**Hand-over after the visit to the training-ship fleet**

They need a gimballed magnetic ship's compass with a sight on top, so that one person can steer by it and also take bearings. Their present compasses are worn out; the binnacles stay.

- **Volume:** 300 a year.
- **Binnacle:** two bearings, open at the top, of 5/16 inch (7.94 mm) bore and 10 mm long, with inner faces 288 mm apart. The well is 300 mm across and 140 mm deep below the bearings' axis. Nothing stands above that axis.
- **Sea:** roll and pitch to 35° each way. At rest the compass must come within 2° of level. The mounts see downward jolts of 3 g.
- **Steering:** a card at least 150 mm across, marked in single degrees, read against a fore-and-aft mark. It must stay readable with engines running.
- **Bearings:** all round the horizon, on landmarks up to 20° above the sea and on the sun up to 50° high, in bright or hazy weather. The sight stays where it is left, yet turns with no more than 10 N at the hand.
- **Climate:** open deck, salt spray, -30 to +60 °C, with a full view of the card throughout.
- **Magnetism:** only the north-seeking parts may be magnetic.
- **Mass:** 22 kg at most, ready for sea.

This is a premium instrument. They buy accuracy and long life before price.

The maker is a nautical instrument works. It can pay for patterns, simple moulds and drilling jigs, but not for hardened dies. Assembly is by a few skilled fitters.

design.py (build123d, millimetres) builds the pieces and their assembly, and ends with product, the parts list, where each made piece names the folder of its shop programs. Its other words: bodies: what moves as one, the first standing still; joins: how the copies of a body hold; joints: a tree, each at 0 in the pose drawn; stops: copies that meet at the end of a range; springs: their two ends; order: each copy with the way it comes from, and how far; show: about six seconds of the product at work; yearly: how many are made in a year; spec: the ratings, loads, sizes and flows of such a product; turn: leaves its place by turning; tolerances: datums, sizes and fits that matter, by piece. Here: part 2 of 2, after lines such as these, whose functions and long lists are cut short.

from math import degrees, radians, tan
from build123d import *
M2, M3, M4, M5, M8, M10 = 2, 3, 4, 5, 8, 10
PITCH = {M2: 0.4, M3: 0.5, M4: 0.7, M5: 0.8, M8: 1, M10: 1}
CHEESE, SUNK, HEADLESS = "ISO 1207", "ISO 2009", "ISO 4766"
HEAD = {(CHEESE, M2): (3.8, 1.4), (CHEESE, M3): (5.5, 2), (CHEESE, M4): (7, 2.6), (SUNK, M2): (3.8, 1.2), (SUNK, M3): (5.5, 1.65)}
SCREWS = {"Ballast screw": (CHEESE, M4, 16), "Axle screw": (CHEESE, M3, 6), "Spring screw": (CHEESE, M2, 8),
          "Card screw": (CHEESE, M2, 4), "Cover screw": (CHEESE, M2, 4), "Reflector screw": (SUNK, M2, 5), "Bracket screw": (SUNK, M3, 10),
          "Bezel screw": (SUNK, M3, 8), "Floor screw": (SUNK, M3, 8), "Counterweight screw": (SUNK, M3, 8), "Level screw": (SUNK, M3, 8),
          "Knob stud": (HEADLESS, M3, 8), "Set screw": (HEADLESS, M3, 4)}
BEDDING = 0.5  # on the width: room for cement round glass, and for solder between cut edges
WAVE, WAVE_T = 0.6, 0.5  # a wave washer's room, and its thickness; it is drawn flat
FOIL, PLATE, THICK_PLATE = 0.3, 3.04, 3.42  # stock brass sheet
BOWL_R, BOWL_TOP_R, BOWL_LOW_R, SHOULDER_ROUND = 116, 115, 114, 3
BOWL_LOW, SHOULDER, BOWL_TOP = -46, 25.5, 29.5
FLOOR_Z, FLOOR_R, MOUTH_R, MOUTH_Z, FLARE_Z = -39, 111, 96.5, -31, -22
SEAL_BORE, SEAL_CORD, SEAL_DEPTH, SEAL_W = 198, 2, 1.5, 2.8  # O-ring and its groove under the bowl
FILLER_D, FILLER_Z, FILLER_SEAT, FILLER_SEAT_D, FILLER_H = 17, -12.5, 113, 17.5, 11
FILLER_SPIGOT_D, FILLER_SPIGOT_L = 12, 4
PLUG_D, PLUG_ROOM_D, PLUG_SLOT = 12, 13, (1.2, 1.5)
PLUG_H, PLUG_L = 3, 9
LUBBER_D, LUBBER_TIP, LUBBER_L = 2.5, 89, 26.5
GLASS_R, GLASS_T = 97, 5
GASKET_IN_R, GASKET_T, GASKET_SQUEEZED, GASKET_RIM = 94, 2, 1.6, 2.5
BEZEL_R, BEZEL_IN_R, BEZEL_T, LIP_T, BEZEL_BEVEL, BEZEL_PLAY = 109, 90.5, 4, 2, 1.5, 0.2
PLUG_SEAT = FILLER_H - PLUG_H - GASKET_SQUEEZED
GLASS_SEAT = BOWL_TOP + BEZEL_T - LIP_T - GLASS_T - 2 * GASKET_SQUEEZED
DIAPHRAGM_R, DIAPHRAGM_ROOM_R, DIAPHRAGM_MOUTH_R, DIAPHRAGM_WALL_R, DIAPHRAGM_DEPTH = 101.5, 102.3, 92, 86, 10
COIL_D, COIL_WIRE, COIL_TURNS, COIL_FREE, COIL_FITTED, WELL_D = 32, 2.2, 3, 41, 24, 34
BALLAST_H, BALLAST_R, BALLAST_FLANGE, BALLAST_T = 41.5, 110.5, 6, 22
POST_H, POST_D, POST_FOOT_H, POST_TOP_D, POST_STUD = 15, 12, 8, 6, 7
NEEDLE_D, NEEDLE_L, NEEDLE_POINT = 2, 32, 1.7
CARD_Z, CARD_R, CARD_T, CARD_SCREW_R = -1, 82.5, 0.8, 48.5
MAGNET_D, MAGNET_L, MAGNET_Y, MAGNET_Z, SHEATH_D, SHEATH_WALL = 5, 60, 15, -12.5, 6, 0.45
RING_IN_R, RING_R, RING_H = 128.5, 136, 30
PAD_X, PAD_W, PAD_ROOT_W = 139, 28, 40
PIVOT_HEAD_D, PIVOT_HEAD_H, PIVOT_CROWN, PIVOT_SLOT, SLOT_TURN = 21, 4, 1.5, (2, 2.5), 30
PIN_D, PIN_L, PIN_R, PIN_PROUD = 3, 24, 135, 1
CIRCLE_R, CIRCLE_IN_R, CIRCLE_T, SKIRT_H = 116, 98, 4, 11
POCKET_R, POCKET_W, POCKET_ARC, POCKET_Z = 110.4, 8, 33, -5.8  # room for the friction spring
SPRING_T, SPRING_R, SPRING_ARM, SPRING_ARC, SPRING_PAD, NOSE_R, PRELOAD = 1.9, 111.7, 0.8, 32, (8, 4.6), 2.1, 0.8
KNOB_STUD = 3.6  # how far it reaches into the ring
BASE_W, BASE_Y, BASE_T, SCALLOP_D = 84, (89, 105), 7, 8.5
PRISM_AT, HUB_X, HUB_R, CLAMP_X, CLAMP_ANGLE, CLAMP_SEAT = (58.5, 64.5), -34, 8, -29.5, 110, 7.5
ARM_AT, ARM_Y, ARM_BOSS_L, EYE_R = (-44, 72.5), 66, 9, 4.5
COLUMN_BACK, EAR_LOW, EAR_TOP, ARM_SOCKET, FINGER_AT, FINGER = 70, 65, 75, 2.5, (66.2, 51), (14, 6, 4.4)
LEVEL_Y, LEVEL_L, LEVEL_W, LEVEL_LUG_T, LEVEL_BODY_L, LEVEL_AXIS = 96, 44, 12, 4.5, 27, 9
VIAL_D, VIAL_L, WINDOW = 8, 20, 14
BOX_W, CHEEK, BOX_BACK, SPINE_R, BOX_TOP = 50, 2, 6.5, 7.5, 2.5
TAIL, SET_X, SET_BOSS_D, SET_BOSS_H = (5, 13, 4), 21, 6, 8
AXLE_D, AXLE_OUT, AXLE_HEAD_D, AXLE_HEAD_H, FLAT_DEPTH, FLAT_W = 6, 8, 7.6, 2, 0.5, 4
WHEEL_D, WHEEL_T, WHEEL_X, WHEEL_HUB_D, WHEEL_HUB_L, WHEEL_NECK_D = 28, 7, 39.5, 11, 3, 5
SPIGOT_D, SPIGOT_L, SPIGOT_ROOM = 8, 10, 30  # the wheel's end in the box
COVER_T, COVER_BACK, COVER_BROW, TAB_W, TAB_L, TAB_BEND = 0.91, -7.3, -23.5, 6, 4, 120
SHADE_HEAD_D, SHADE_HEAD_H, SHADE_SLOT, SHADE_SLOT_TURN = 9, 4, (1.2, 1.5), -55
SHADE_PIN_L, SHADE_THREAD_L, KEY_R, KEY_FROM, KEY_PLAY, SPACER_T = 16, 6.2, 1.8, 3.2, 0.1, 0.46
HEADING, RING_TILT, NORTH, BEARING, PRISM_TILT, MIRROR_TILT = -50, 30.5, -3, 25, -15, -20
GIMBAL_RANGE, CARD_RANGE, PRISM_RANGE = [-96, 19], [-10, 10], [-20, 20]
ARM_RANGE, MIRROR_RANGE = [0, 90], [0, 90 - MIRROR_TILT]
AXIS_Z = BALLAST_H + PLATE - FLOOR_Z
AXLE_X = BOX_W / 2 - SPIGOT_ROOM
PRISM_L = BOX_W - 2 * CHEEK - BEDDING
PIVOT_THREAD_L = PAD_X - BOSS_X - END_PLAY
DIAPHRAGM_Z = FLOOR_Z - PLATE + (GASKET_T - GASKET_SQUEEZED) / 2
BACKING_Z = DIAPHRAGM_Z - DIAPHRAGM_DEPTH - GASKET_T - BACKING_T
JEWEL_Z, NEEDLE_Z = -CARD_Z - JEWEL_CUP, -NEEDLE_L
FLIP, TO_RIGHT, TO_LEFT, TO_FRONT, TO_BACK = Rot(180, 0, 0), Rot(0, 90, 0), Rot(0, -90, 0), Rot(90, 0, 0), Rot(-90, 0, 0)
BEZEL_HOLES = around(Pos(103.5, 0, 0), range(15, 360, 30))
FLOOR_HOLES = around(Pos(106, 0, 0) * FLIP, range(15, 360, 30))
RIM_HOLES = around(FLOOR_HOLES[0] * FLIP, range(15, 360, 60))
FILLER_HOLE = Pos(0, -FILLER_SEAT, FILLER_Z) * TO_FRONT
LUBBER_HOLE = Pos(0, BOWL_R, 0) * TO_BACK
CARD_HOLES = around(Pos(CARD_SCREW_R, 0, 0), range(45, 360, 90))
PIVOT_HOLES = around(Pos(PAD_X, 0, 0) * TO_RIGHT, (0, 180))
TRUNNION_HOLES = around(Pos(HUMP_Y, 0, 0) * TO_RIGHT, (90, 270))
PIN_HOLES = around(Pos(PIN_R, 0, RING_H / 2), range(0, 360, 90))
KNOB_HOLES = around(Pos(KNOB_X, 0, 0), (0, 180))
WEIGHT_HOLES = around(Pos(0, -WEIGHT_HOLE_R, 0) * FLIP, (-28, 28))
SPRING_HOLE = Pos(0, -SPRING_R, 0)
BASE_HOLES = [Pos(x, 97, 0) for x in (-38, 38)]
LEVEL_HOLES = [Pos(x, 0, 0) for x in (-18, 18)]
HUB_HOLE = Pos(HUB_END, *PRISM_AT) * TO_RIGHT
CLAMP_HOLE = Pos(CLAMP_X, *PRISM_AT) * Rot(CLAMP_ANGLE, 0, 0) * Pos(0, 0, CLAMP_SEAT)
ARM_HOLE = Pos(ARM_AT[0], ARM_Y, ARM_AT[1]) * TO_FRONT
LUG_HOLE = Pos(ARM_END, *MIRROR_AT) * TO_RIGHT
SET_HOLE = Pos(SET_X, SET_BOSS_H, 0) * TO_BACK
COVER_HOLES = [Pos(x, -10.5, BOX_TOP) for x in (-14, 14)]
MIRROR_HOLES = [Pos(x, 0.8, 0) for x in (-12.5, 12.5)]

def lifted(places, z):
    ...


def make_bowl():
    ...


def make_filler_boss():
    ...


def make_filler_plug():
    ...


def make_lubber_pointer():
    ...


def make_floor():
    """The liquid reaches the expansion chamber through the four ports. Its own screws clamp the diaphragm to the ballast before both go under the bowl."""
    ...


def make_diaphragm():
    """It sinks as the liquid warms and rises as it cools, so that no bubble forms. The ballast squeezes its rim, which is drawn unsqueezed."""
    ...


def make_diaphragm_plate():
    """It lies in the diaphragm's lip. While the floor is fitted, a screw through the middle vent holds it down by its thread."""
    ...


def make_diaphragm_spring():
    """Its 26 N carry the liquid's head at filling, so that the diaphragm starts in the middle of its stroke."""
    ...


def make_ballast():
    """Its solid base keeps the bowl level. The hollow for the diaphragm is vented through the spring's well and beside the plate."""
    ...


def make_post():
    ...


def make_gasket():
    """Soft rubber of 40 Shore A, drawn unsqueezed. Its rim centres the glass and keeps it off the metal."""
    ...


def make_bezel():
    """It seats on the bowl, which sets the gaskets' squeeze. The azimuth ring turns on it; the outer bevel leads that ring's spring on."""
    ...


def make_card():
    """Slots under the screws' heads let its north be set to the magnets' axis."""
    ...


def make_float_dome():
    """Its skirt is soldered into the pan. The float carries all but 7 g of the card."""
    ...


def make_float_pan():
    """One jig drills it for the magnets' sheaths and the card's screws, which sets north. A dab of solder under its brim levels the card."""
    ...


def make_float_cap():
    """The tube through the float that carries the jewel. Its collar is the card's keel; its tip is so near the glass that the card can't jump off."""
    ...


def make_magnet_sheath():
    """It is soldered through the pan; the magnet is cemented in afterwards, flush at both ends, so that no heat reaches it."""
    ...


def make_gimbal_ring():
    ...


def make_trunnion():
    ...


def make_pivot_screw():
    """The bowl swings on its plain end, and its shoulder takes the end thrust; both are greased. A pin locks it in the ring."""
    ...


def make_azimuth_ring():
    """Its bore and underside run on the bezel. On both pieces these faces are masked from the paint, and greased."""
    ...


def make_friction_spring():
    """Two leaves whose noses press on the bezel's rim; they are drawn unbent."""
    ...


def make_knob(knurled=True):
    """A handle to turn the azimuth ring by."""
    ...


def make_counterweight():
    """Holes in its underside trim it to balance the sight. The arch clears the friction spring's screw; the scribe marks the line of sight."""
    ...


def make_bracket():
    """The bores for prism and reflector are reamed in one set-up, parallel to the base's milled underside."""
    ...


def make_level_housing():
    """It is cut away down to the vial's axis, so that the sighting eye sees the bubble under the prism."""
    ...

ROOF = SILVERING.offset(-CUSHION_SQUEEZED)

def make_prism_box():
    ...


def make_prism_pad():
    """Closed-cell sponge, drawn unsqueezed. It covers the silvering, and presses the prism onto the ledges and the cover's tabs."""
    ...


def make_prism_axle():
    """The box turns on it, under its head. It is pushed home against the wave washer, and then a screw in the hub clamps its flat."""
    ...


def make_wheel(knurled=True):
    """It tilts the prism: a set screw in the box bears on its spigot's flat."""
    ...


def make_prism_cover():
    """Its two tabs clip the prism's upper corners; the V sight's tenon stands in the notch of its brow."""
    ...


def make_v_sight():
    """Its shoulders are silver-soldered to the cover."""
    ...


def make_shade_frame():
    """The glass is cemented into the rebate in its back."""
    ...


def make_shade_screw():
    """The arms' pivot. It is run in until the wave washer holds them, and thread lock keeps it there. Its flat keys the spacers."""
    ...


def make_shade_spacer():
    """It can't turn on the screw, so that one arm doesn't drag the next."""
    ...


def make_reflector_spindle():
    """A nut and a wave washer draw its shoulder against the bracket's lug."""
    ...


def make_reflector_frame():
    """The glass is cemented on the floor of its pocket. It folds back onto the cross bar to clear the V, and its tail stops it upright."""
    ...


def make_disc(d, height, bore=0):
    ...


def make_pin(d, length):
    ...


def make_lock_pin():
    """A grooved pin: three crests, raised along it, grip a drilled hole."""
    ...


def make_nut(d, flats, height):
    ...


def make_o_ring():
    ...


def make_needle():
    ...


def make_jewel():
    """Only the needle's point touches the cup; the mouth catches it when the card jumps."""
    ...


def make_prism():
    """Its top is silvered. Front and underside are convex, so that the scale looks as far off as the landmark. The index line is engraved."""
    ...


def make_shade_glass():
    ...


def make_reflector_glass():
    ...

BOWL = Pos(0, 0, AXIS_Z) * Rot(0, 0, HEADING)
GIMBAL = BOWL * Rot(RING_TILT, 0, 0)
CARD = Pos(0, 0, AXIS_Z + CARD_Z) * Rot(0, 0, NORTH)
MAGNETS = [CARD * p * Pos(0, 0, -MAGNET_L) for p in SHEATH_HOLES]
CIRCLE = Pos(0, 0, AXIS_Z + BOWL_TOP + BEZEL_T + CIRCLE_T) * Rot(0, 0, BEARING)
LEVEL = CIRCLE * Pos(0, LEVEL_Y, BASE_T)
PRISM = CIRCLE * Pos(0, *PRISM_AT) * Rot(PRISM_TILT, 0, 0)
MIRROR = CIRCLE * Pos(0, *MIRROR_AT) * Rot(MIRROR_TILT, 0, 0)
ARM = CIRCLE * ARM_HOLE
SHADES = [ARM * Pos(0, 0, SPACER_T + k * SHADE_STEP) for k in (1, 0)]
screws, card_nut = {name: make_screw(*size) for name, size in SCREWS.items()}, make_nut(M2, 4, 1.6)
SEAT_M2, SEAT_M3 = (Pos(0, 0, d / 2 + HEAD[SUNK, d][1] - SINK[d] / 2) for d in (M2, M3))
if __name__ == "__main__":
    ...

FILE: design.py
    ON_AXLE = CLAMP_HOLE * Pos(0, 0, AXLE_D / 2 - FLAT_DEPTH + SCREWS["Axle screw"][2] - CLAMP_SEAT)
    ON_SPIGOT = SET_HOLE * Pos(0, 0, SPIGOT_D / 2 - FLAT_DEPTH + SCREWS["Set screw"][2] - SET_BOSS_H)

    gasket, magnet, spacer, lock_pin = make_gasket(), make_pin(MAGNET_D, MAGNET_L), make_shade_spacer(), make_lock_pin()
    trunnion, pivot_screw, knob, shade_frame, shade_glass = make_trunnion(), make_pivot_screw(), make_knob(), make_shade_frame(), make_shade_glass()
    assembly = Compound(children=[
        BOWL * make_bowl(),  # Bowl-1
        BOWL * FILLER_HOLE * make_filler_boss(),  # Filler boss-1
        BOWL * FILLER_HOLE * Pos(0, 0, PLUG_SEAT) * make_disc(PLUG_D, GASKET_T, 8),  # Plug washer-1
        BOWL * FILLER_HOLE * Pos(0, 0, FILLER_H - PLUG_H) * Rot(0, 0, 60) * make_filler_plug(),  # Filler plug-1
        BOWL * LUBBER_HOLE * Pos(0, 0, LUBBER_TIP - BOWL_R) * make_lubber_pointer(),  # Lubber pointer-1
        BOWL * Pos(0, 0, FLOOR_Z + SEAL_DEPTH / 2) * make_o_ring(),  # O-ring-1
        BOWL * Pos(0, 0, FLOOR_Z - PLATE) * make_floor(),  # Floor-1
        *[BOWL * p * SEAT_M3 * screws["Floor screw"] for p in lifted(RIM_HOLES, FLOOR_Z)],  # Floor screw
        BOWL * Pos(0, 0, DIAPHRAGM_Z) * make_diaphragm(),  # Diaphragm-1
        BOWL * Pos(0, 0, BACKING_Z) * make_diaphragm_plate(),  # Diaphragm plate-1
        BOWL * Pos(0, 0, BACKING_Z - COIL_FITTED) * make_diaphragm_spring(),  # Diaphragm spring-1
        BOWL * Pos(0, 0, -AXIS_Z) * make_ballast(),  # Ballast-1
        *[BOWL * p * screws["Ballast screw"] for p in lifted(FLOOR_HOLES, FLOOR_Z - PLATE - BALLAST_FLANGE)],  # Ballast screw
        BOWL * Pos(0, 0, FLOOR_Z) * make_post(),  # Post-1
        BOWL * Pos(0, 0, FLOOR_Z - PLATE) * FLIP * make_nut(M5, 8, 2.7),  # Post nut-1
        BOWL * Pos(0, 0, NEEDLE_Z) * make_needle(),  # Pivot needle-1
        *[BOWL * Pos(0, 0, GLASS_SEAT + GASKET_SQUEEZED / 2) * p * gasket for p in (Location(), Pos(0, 0, GASKET_SQUEEZED + GLASS_T) * FLIP)],  # Gasket
        BOWL * Pos(0, 0, GLASS_SEAT + GASKET_SQUEEZED) * make_disc(2 * GLASS_R, GLASS_T),  # Top glass-1
        BOWL * Pos(0, 0, BOWL_TOP) * make_bezel(),  # Bezel-1
        *[BOWL * p * SEAT_M3 * screws["Bezel screw"] for p in lifted(BEZEL_HOLES, BOWL_TOP + BEZEL_T)],  # Bezel screw
        CARD * make_card(),  # Card-1
        CARD * make_float_dome(),  # Float dome-1
        CARD * make_float_pan(),  # Float pan-1
        CARD * make_float_cap(),  # Float cap-1
        CARD * Pos(0, 0, JEWEL_Z) * make_jewel(),  # Jewel-1

        *[p * make_magnet_sheath() for p in MAGNETS],  # Magnet sheath
        *[p * magnet for p in MAGNETS],  # Magnet

        *[CARD * p * screws["Card screw"] for p in lifted(CARD_HOLES, CARD_T)],  # Card screw
        *[CARD * p * FLIP * card_nut for p in lifted(CARD_HOLES, -FOIL)],  # Card nut
        GIMBAL * make_gimbal_ring(),  # Gimbal ring-1
        *[GIMBAL * p * trunnion for p in TRUNNION_HOLES],  # Trunnion
        *[GIMBAL * p * Rot(0, 0, SLOT_TURN) * pivot_screw for p in PIVOT_HOLES],  # Pivot screw
        *[GIMBAL * p * lock_pin for p in lifted(PIN_HOLES, PIN_PROUD - PIN_L)],  # Lock pin
        CIRCLE * make_azimuth_ring(),  # Azimuth ring-1
        CIRCLE * SPRING_HOLE * Pos(0, 0, POCKET_Z - SPRING_T) * make_friction_spring(),  # Friction spring-1
        CIRCLE * SPRING_HOLE * screws["Spring screw"],  # Spring screw-1
        *[CIRCLE * p * knob for p in KNOB_HOLES],  # Knob
        *[CIRCLE * p * FLIP * screws["Knob stud"] for p in lifted(KNOB_HOLES, -KNOB_STUD)],  # Knob stud
        CIRCLE * make_counterweight(),  # Counterweight-1
        *[CIRCLE * p * SEAT_M3 * screws["Counterweight screw"] for p in lifted(WEIGHT_HOLES, -CIRCLE_T)],  # Counterweight screw
        CIRCLE * make_bracket(),  # Bracket-1
        *[CIRCLE * p * SEAT_M3 * screws["Bracket screw"] for p in lifted(BASE_HOLES, BASE_T)],  # Bracket screw
        LEVEL * make_level_housing(),  # Level housing-1
        LEVEL * Pos(-VIAL_L / 2, 0, LEVEL_AXIS - BEDDING / 2) * TO_RIGHT * make_pin(VIAL_D, VIAL_L),  # Vial-1
        *[LEVEL * p * SEAT_M3 * screws["Level screw"] for p in lifted(LEVEL_HOLES, LEVEL_LUG_T)],  # Level screw
        PRISM * make_prism_box(),  # Prism box-1
        PRISM * ROOF.location * make_prism_pad(),  # Prism pad-1
        PRISM * make_prism(),  # Prism-1
        PRISM * make_prism_cover(),  # Prism cover-1
        PRISM * Pos(0, COVER_BROW + THICK_PLATE, BOX_TOP) * TO_FRONT * make_v_sight(),  # V sight-1
        *[PRISM * p * screws["Cover screw"] for p in lifted(COVER_HOLES, COVER_T)],  # Cover screw
        CIRCLE * Pos(AXLE_X, *PRISM_AT) * Rot(CLAMP_ANGLE + 90, 0, 0) * TO_RIGHT * make_prism_axle(),  # Prism axle-1
        CIRCLE * HUB_HOLE * make_disc(12, WAVE_T, 6.4),  # Prism washer-1
        CIRCLE * ON_AXLE * screws["Axle screw"],  # Axle screw-1
        PRISM * Pos(WHEEL_X, 0, 0) * TO_RIGHT * make_wheel(),  # Wheel-1
        PRISM * ON_SPIGOT * screws["Set screw"],  # Set screw-1
        *[p * shade_frame for p in SHADES],  # Shade frame
        *[p * shade_glass for p in SHADES],  # Shade glass
        *[p * Pos(0, 0, -SPACER_T) * Rot(0, 0, SHADE_SLOT_TURN) * spacer for p in SHADES],  # Shade spacer
        SHADES[0] * Pos(0, 0, THICK_PLATE) * make_disc(10, WAVE_T, 5.3),  # Shade washer-1
        SHADES[0] * Pos(0, 0, THICK_PLATE + WAVE) * Rot(0, 0, SHADE_SLOT_TURN) * make_shade_screw(),  # Shade screw-1
        MIRROR * make_reflector_spindle(),  # Reflector spindle-1
        MIRROR * make_reflector_frame(),  # Reflector frame-1
        MIRROR * make_reflector_glass(),  # Reflector glass-1
        *[MIRROR * p * SEAT_M2 * screws["Reflector screw"] for p in lifted(MIRROR_HOLES, PLATE)],  # Reflector screw
        CIRCLE * LUG_HOLE * make_disc(7, WAVE_T, 3.2),  # Reflector washer-1
        CIRCLE * LUG_HOLE * Pos(0, 0, WAVE) * make_nut(M3, 5.5, 2.4),  # Reflector nut-1
    ])


def made(material, finish, *names):
    return {name: {"folder": name.lower().replace(" ", "_"), "material": material, "finish": finish} for name in names}


def bought(name, material, finish, **more):
    return {"bought": name, "material": material, "finish": finish, **more}


def thread(d, start, end, male=True, place=Location()):
    return {"male": male, "d": d, "pitch": PITCH[d], "from": point(place, start), "to": point(place, end)}


def screw(standard, d, length):
    head = HEAD[SUNK, d][1] if standard == SUNK else 0
    return bought(f"slotted brass screw {standard} M{d}x{length}, with thread lock", "brass", "brass", threads=[thread(d, -head, -length)])


def nut(standard, d, height):
    return bought(f"brass nut {standard} M{d}, with thread lock", "brass", "brass", threads=[thread(d, 0, height, False)])


def point(place, z=0):
    return list((place * Pos(0, 0, z)).position)


def way(place):
    return list(place.z_axis.direction)


def copies(name, count):
    return [f"{name}-{k + 1}" for k in range(count)]


def put(names, place=Location(), travel=30):
    return {"put": [names] if isinstance(names, str) else names, "from": way(place), "travel": travel}


def group(name, first, *steps):
    return {"group": name, "steps": [{"put": [first]}, *steps]}


def hinge(name, on, place, **more):
    return {"name": name, "type": "hinge", "on": on, "moves": name, "at": point(place), "axis": way(place), **more}


def stops(joint, ends, *between):
    return [{"joint": joint, "at": end, "between": list(between)} for end in ends]


GREY, OLIVE, IVORY, BRONZED, BLACK = "#7c8483 paint", "#81847a paint", "#dfe3cf paint", "#6b5a44 paint", "black paint"
pieces = {
    **made("brass CC754S", GREY, "Bowl", "Ballast", "Bezel", "Gimbal ring"),
    **made("brass CC754S", OLIVE, "Azimuth ring", "Counterweight", "Bracket", "Prism box"),
    **made("brass C360", GREY, "Filler boss", "Filler plug"),
    **made("brass C360", OLIVE, "Level housing"),
    **made("brass C360", "brass", "Post", "Float cap", "Wheel"),
    **made("brass C360", BRONZED, "Knob"),
    **made("brass C260", IVORY, "Floor", "Float dome", "Float pan"),
    **made("brass C260", OLIVE, "Prism cover", "V sight", "Shade frame"),
    **made("brass C260", BLACK, "Lubber pointer", "Reflector frame"),
    **made("brass C260", "brass", "Magnet sheath", "Diaphragm plate"),
    **made("phosphor bronze", "bronze", "Trunnion", "Friction spring", "Prism axle", "Reflector spindle", "Shade spacer", "Diaphragm spring"),
    **made("phosphor bronze", "brass", "Shade screw"),  # its head is brass-plated to match the wheel
    **made("phosphor bronze", GREY, "Pivot screw"),
    **made("rubber EPDM", "#b9b9a0 rubber", "Gasket", "Diaphragm"),
    **made("foam", "black rubber", "Prism pad"),
    **made("PET", "#232126 plastic", "Card"),
    "Top glass": bought(f"glass disc {2 * GLASS_R} x {GLASS_T}, edge ground", "glass", "clear"),
    "Prism": bought(f"silvered lens prism with index line, {PRISM_L} long", "glass", "clear"),
    "Shade glass": bought("dark sun shade glass 32 x 2, with one flat", "glass", "#16161a plastic"),
    "Reflector glass": bought("black mirror glass 28 x 24 x 2", "glass", "#3a3940 plastic"),
    "Vial": bought(f"spirit level vial {VIAL_D} x {VIAL_L}", "glass", "clear"),
    "Jewel": bought("sapphire cup jewel 4 x 3.5", "sapphire", "clear"),
    "Pivot needle": bought(f"iridium-tipped compass pivot {NEEDLE_D} x {NEEDLE_L}", "nickel silver", "nickel"),
    "Magnet": bought(f"alnico rod magnet {MAGNET_D} x {MAGNET_L}", "alnico", "blackened steel", grams=8.6),
    "Lock pin": bought(f"grooved brass pin ISO 8740 {PIN_D}x{PIN_L}", "brass", "brass"),
    "O-ring": bought(f"ORING {SEAL_BORE}x{SEAL_CORD}", "rubber EPDM", "black rubber"),
    "Plug washer": bought(f"EPDM sealing washer 8 x {PLUG_D} x {GASKET_T}", "rubber EPDM", "black rubber"),
    "Prism washer": bought("DIN137 M6", "phosphor bronze", "bronze"),
    "Shade washer": bought("DIN137 M5", "phosphor bronze", "bronze"),
    "Reflector washer": bought("DIN137 M3", "phosphor bronze", "bronze"),
    **{name: screw(*size) for name, size in SCREWS.items()},
    "Post nut": nut("ISO 4035", M5, 2.7),
    "Card nut": nut("ISO 4032", M2, 1.6),
    "Reflector nut": nut("ISO 4032", M3, 2.4),
}
pieces["Bowl"]["inside"] = IVORY
pieces["Friction spring"]["flexible"] = True
for name, threads in {
    "Filler plug": [thread(M8, 0, -PLUG_L)],
    "Filler boss": [thread(M8, PLUG_SEAT, -FILLER_SPIGOT_L, False)],
    "Pivot screw": [thread(M10, 0, -PIVOT_THREAD_L)],
    "Gimbal ring": [thread(M10, 0, RING_IN_R - PAD_X, False, p) for p in PIVOT_HOLES],
    "Post": [thread(M5, 0, -POST_STUD)],
    "Floor": [thread(M5, 0, PLATE, False)],
    "Shade screw": [thread(M5, SHADE_THREAD_L - SHADE_PIN_L, -SHADE_PIN_L)],
    "Bracket": [thread(M5, -ARM_SOCKET, -ARM_BOSS_L, False, ARM_HOLE)],
}.items():
    pieces[name]["threads"] = threads

product = {
    "name": "Gimballed ship's compass with azimuth circle",
    "yearly": 300,
    "pieces": pieces,
    "bodies": {
        "bowl": ["Bowl-1"],
        "card": ["Card-1", "Float dome-1", "Float pan-1", "Float cap-1", "Jewel-1", *copies("Magnet sheath", 2), *copies("Magnet", 2),
                 *copies("Card screw", 4), *copies("Card nut", 4)],
        "gimbal": ["Gimbal ring-1", *copies("Trunnion", 2), *copies("Pivot screw", 2), *copies("Lock pin", 4)],
        "azimuth": ["Azimuth ring-1", "Friction spring-1", "Spring screw-1", *copies("Knob", 2), *copies("Knob stud", 2),
                    "Counterweight-1", *copies("Counterweight screw", 2), "Bracket-1", *copies("Bracket screw", 2),
                    "Level housing-1", "Vial-1", *copies("Level screw", 2), "Prism axle-1", "Axle screw-1", "Prism washer-1",
                    "Shade screw-1", "Shade washer-1", *copies("Shade spacer", 2), "Reflector washer-1"],
        "prism": ["Prism box-1", "Prism-1", "Prism pad-1", "Prism cover-1", "V sight-1", *copies("Cover screw", 2), "Wheel-1", "Set screw-1"],
        "front shade": ["Shade frame-1", "Shade glass-1"],
        "rear shade": ["Shade frame-2", "Shade glass-2"],
        "reflector": ["Reflector spindle-1", "Reflector frame-1", "Reflector glass-1", *copies("Reflector screw", 2), "Reflector nut-1"],
    },
    "joins": [
        ["Filler boss-1", "Bowl-1", "solder"], ["Lubber pointer-1", "Bowl-1", "solder"],
        ["Pivot needle-1", "Post-1", "solder"], ["V sight-1", "Prism cover-1", "solder"],
        ["Float pan-1", "Float dome-1", "solder"], ["Float cap-1", "Float dome-1", "solder"], ["Float cap-1", "Float pan-1", "solder"],
        *[[name, "Float pan-1", "solder"] for name in copies("Magnet sheath", 2)],
        *[[name, "Gimbal ring-1", "press"] for name in copies("Trunnion", 2) + copies("Lock pin", 4)],
        *[[f"Magnet-{k}", f"Magnet sheath-{k}", "glue"] for k in (1, 2)], ["Jewel-1", "Float cap-1", "glue"],
        *[[f"Shade glass-{k}", f"Shade frame-{k}", "glue"] for k in (1, 2)], ["Reflector glass-1", "Reflector frame-1", "glue"],
        ["Vial-1", "Level housing-1", "glue"], ["Prism pad-1", "Prism box-1", "glue"],
        ["Prism-1", "Prism box-1", "glue"],  # elastic cement at its ends, once the index line is set under the V
        ["Shade screw-1", "Bracket-1", "glue"],  # it is screwed in, and thread lock alone keeps its setting
    ],
    "joints": [
        hinge("gimbal", "bowl", BOWL * TO_RIGHT, range=GIMBAL_RANGE, lifted=True, holds_by="load"),  # until it meets the sight
        # The earth's field turns the card, without end; its weight keeps it on the needle, and the glass lets it rise only 1 mm
        hinge("card", "bowl", CARD * Pos(0, 0, -CARD_Z), type="ball", range={"tilt": CARD_RANGE, "lean": CARD_RANGE, "turn": [-180, 180]},
              lifts_off=True, holds_by="load"),
        hinge("azimuth", "bowl", CIRCLE, lifts_off=True, holds_by=["Friction spring-1", "Bezel-1"]),
        hinge("prism", "azimuth", PRISM * TO_RIGHT, range=PRISM_RANGE, holds_by=["Prism washer-1", "Prism box-1"]),
        hinge("front shade", "azimuth", SHADES[0], range=ARM_RANGE, holds_by=["Shade washer-1", "Shade frame-1"]),
        hinge("rear shade", "azimuth", SHADES[1], range=ARM_RANGE, holds_by=["Shade spacer-1", "Shade frame-2"]),
        hinge("reflector", "azimuth", CIRCLE * LUG_HOLE, range=MIRROR_RANGE, holds_by=["Reflector washer-1", "Reflector nut-1"]),
    ],
    "stops": [
        *stops("prism", PRISM_RANGE, "Prism box-1", "Bracket-1"), *stops("reflector", MIRROR_RANGE, "Reflector frame-1", "Bracket-1"),
        *stops("front shade", ARM_RANGE, "Shade frame-1", "Bracket-1"), *stops("rear shade", ARM_RANGE, "Shade frame-2", "Bracket-1"),
    ],
    "springs": [{"copy": "Diaphragm spring-1", "from": ["bowl", point(BOWL, BACKING_Z - COIL_FITTED)], "to": ["bowl", point(BOWL, BACKING_Z)]}],
    "order": [
        {"put": ["Bowl-1"]}, put("Filler boss-1", BOWL * FILLER_HOLE), put("Lubber pointer-1", BOWL * LUBBER_HOLE, 40),
        group("post", "Post-1", put("Pivot needle-1")), group("floor", "Floor-1", put("@post"), put("Post nut-1", FLIP)),
        group("bottom", "Ballast-1", put("Diaphragm spring-1", travel=50), put("Diaphragm plate-1"), put("Diaphragm-1"),
              put("@floor"), put(copies("Floor screw", 6))),
        put("O-ring-1", FLIP), put("@bottom", FLIP, 80), put(copies("Ballast screw", 12), FLIP, 60),  # with the bowl upside down
        group("float", "Float pan-1", put(copies("Magnet sheath", 2), MAGNETS[0], 90), put("Float cap-1", FLIP, 50), put("Float dome-1")),
        group("card", "@float", put(copies("Magnet", 2), MAGNETS[0], 90), put("Jewel-1", FLIP, 40),
              put("Card-1"), put(copies("Card screw", 4)), put(copies("Card nut", 4), FLIP)),
        put("@card", travel=60), put("Gasket-1"), put("Top glass-1"), put("Gasket-2"), put("Bezel-1"), put(copies("Bezel screw", 12)),
        put("Plug washer-1", BOWL * FILLER_HOLE), put("Filler plug-1", BOWL * FILLER_HOLE),  # after filling
        group("ring", "Gimbal ring-1", *[put(name, GIMBAL * p) for name, p in zip(copies("Trunnion", 2), TRUNNION_HOLES)],
              put(["Lock pin-2", "Lock pin-4"], GIMBAL)),
        put("@ring", GIMBAL, 130), *[put(name, GIMBAL * p) for name, p in zip(copies("Pivot screw", 2), PIVOT_HOLES)],
        put(["Lock pin-1", "Lock pin-3"], GIMBAL),
        group("cover", "Prism cover-1", put("V sight-1", PRISM)),
        group("prism", "Prism box-1", *[put(name, PRISM * TO_FRONT, 40) for name in ("Prism pad-1", "Prism-1", "@cover")],
              put(copies("Cover screw", 2), PRISM), put("Prism axle-1", PRISM * TO_RIGHT, 70), put("Prism washer-1", PRISM * TO_LEFT)),
        group("reflector", "Reflector spindle-1", put("Reflector frame-1", MIRROR), put(copies("Reflector screw", 2), MIRROR),
              put("Reflector glass-1", MIRROR)),
        *[group(f"shade {k}", f"Shade frame-{k}", put(f"Shade glass-{k}", ARM * FLIP)) for k in (1, 2)],
        group("arms", "Shade screw-1",
              *[put(name, ARM * FLIP) for name in ("Shade washer-1", "@shade 1", "Shade spacer-1", "@shade 2", "Shade spacer-2")]),
        group("level", "Level housing-1", put("Vial-1", LEVEL * TO_RIGHT, 40)),
        group("circle", "Azimuth ring-1", put("Friction spring-1", FLIP), put("Spring screw-1"),
              put("Counterweight-1"), put(copies("Counterweight screw", 2), FLIP), put(copies("Knob stud", 2)), put(copies("Knob", 2)),
              put("Bracket-1"), put(copies("Bracket screw", 2), travel=100), put("@level", CIRCLE * TO_BACK), put(copies("Level screw", 2), travel=100),
              {"put": ["@reflector"], "path": [list(Vector(way(CIRCLE * TO_LEFT)) * 18), [0, 0, 40]]},
              put("Reflector washer-1", CIRCLE * TO_RIGHT), put("Reflector nut-1", CIRCLE * TO_RIGHT),
              {"put": ["@arms"], "path": [list(Vector(way(ARM)) * 9), [0, 0, 40]]},
              put("@prism", PRISM * TO_RIGHT, 100), put("Axle screw-1", CIRCLE * CLAMP_HOLE),
              put("Wheel-1", PRISM * TO_RIGHT), put("Set screw-1", PRISM * SET_HOLE, 60)),
        {"put": ["@circle"], "path": [[0, 0, 9], list(Vector(way(BOWL * TO_FRONT)) * 25), [0, 0, 100]]},
    ],
    "show": [
        {"move": {"gimbal": -50, "card.turn": 70}, "seconds": 1.2},
        {"move": {"gimbal": -RING_TILT, "card.turn": 0, "azimuth": -70}, "seconds": 1.2},
        {"move": {"azimuth": -BEARING, "front shade": 90, "rear shade": 60, "prism": -15}, "seconds": 1.2},
        {"move": {"rear shade": 0, "prism": -5, "reflector": 45}, "seconds": 1.2},
        {"move": {"gimbal": 0, "azimuth": 0, "front shade": 0, "prism": 0, "reflector": 0}, "seconds": 1.2},
    ],
    # The lock pins' holes are drilled on through screws and trunnions at assembly; here each piece is drilled on its own
    "tolerances": {"together": [["Gimbal ring", "Pivot screw"], ["Gimbal ring", "Trunnion"]]},
    "spec": {
        "grams": 16000, "use": "marine, outdoor", "celsius": [-30, 60],
        "loads": [{"on": name, "newtons": 270, "way": way(GIMBAL)} for name in copies("Trunnion", 2)],  # the filled compass at 3 g
        # The bowl is sealed full with 2.4 litres, half water and half alcohol, which is neither drawn nor counted in the mass
        "flows": [{"of": "water and alcohol", "bar": 0.1, "in": point(BOWL * FILLER_HOLE, -FILLER_SPIGOT_L),
                   "out": point(BOWL, DIAPHRAGM_Z - DIAPHRAGM_DEPTH + GASKET_T)}],
    },
}
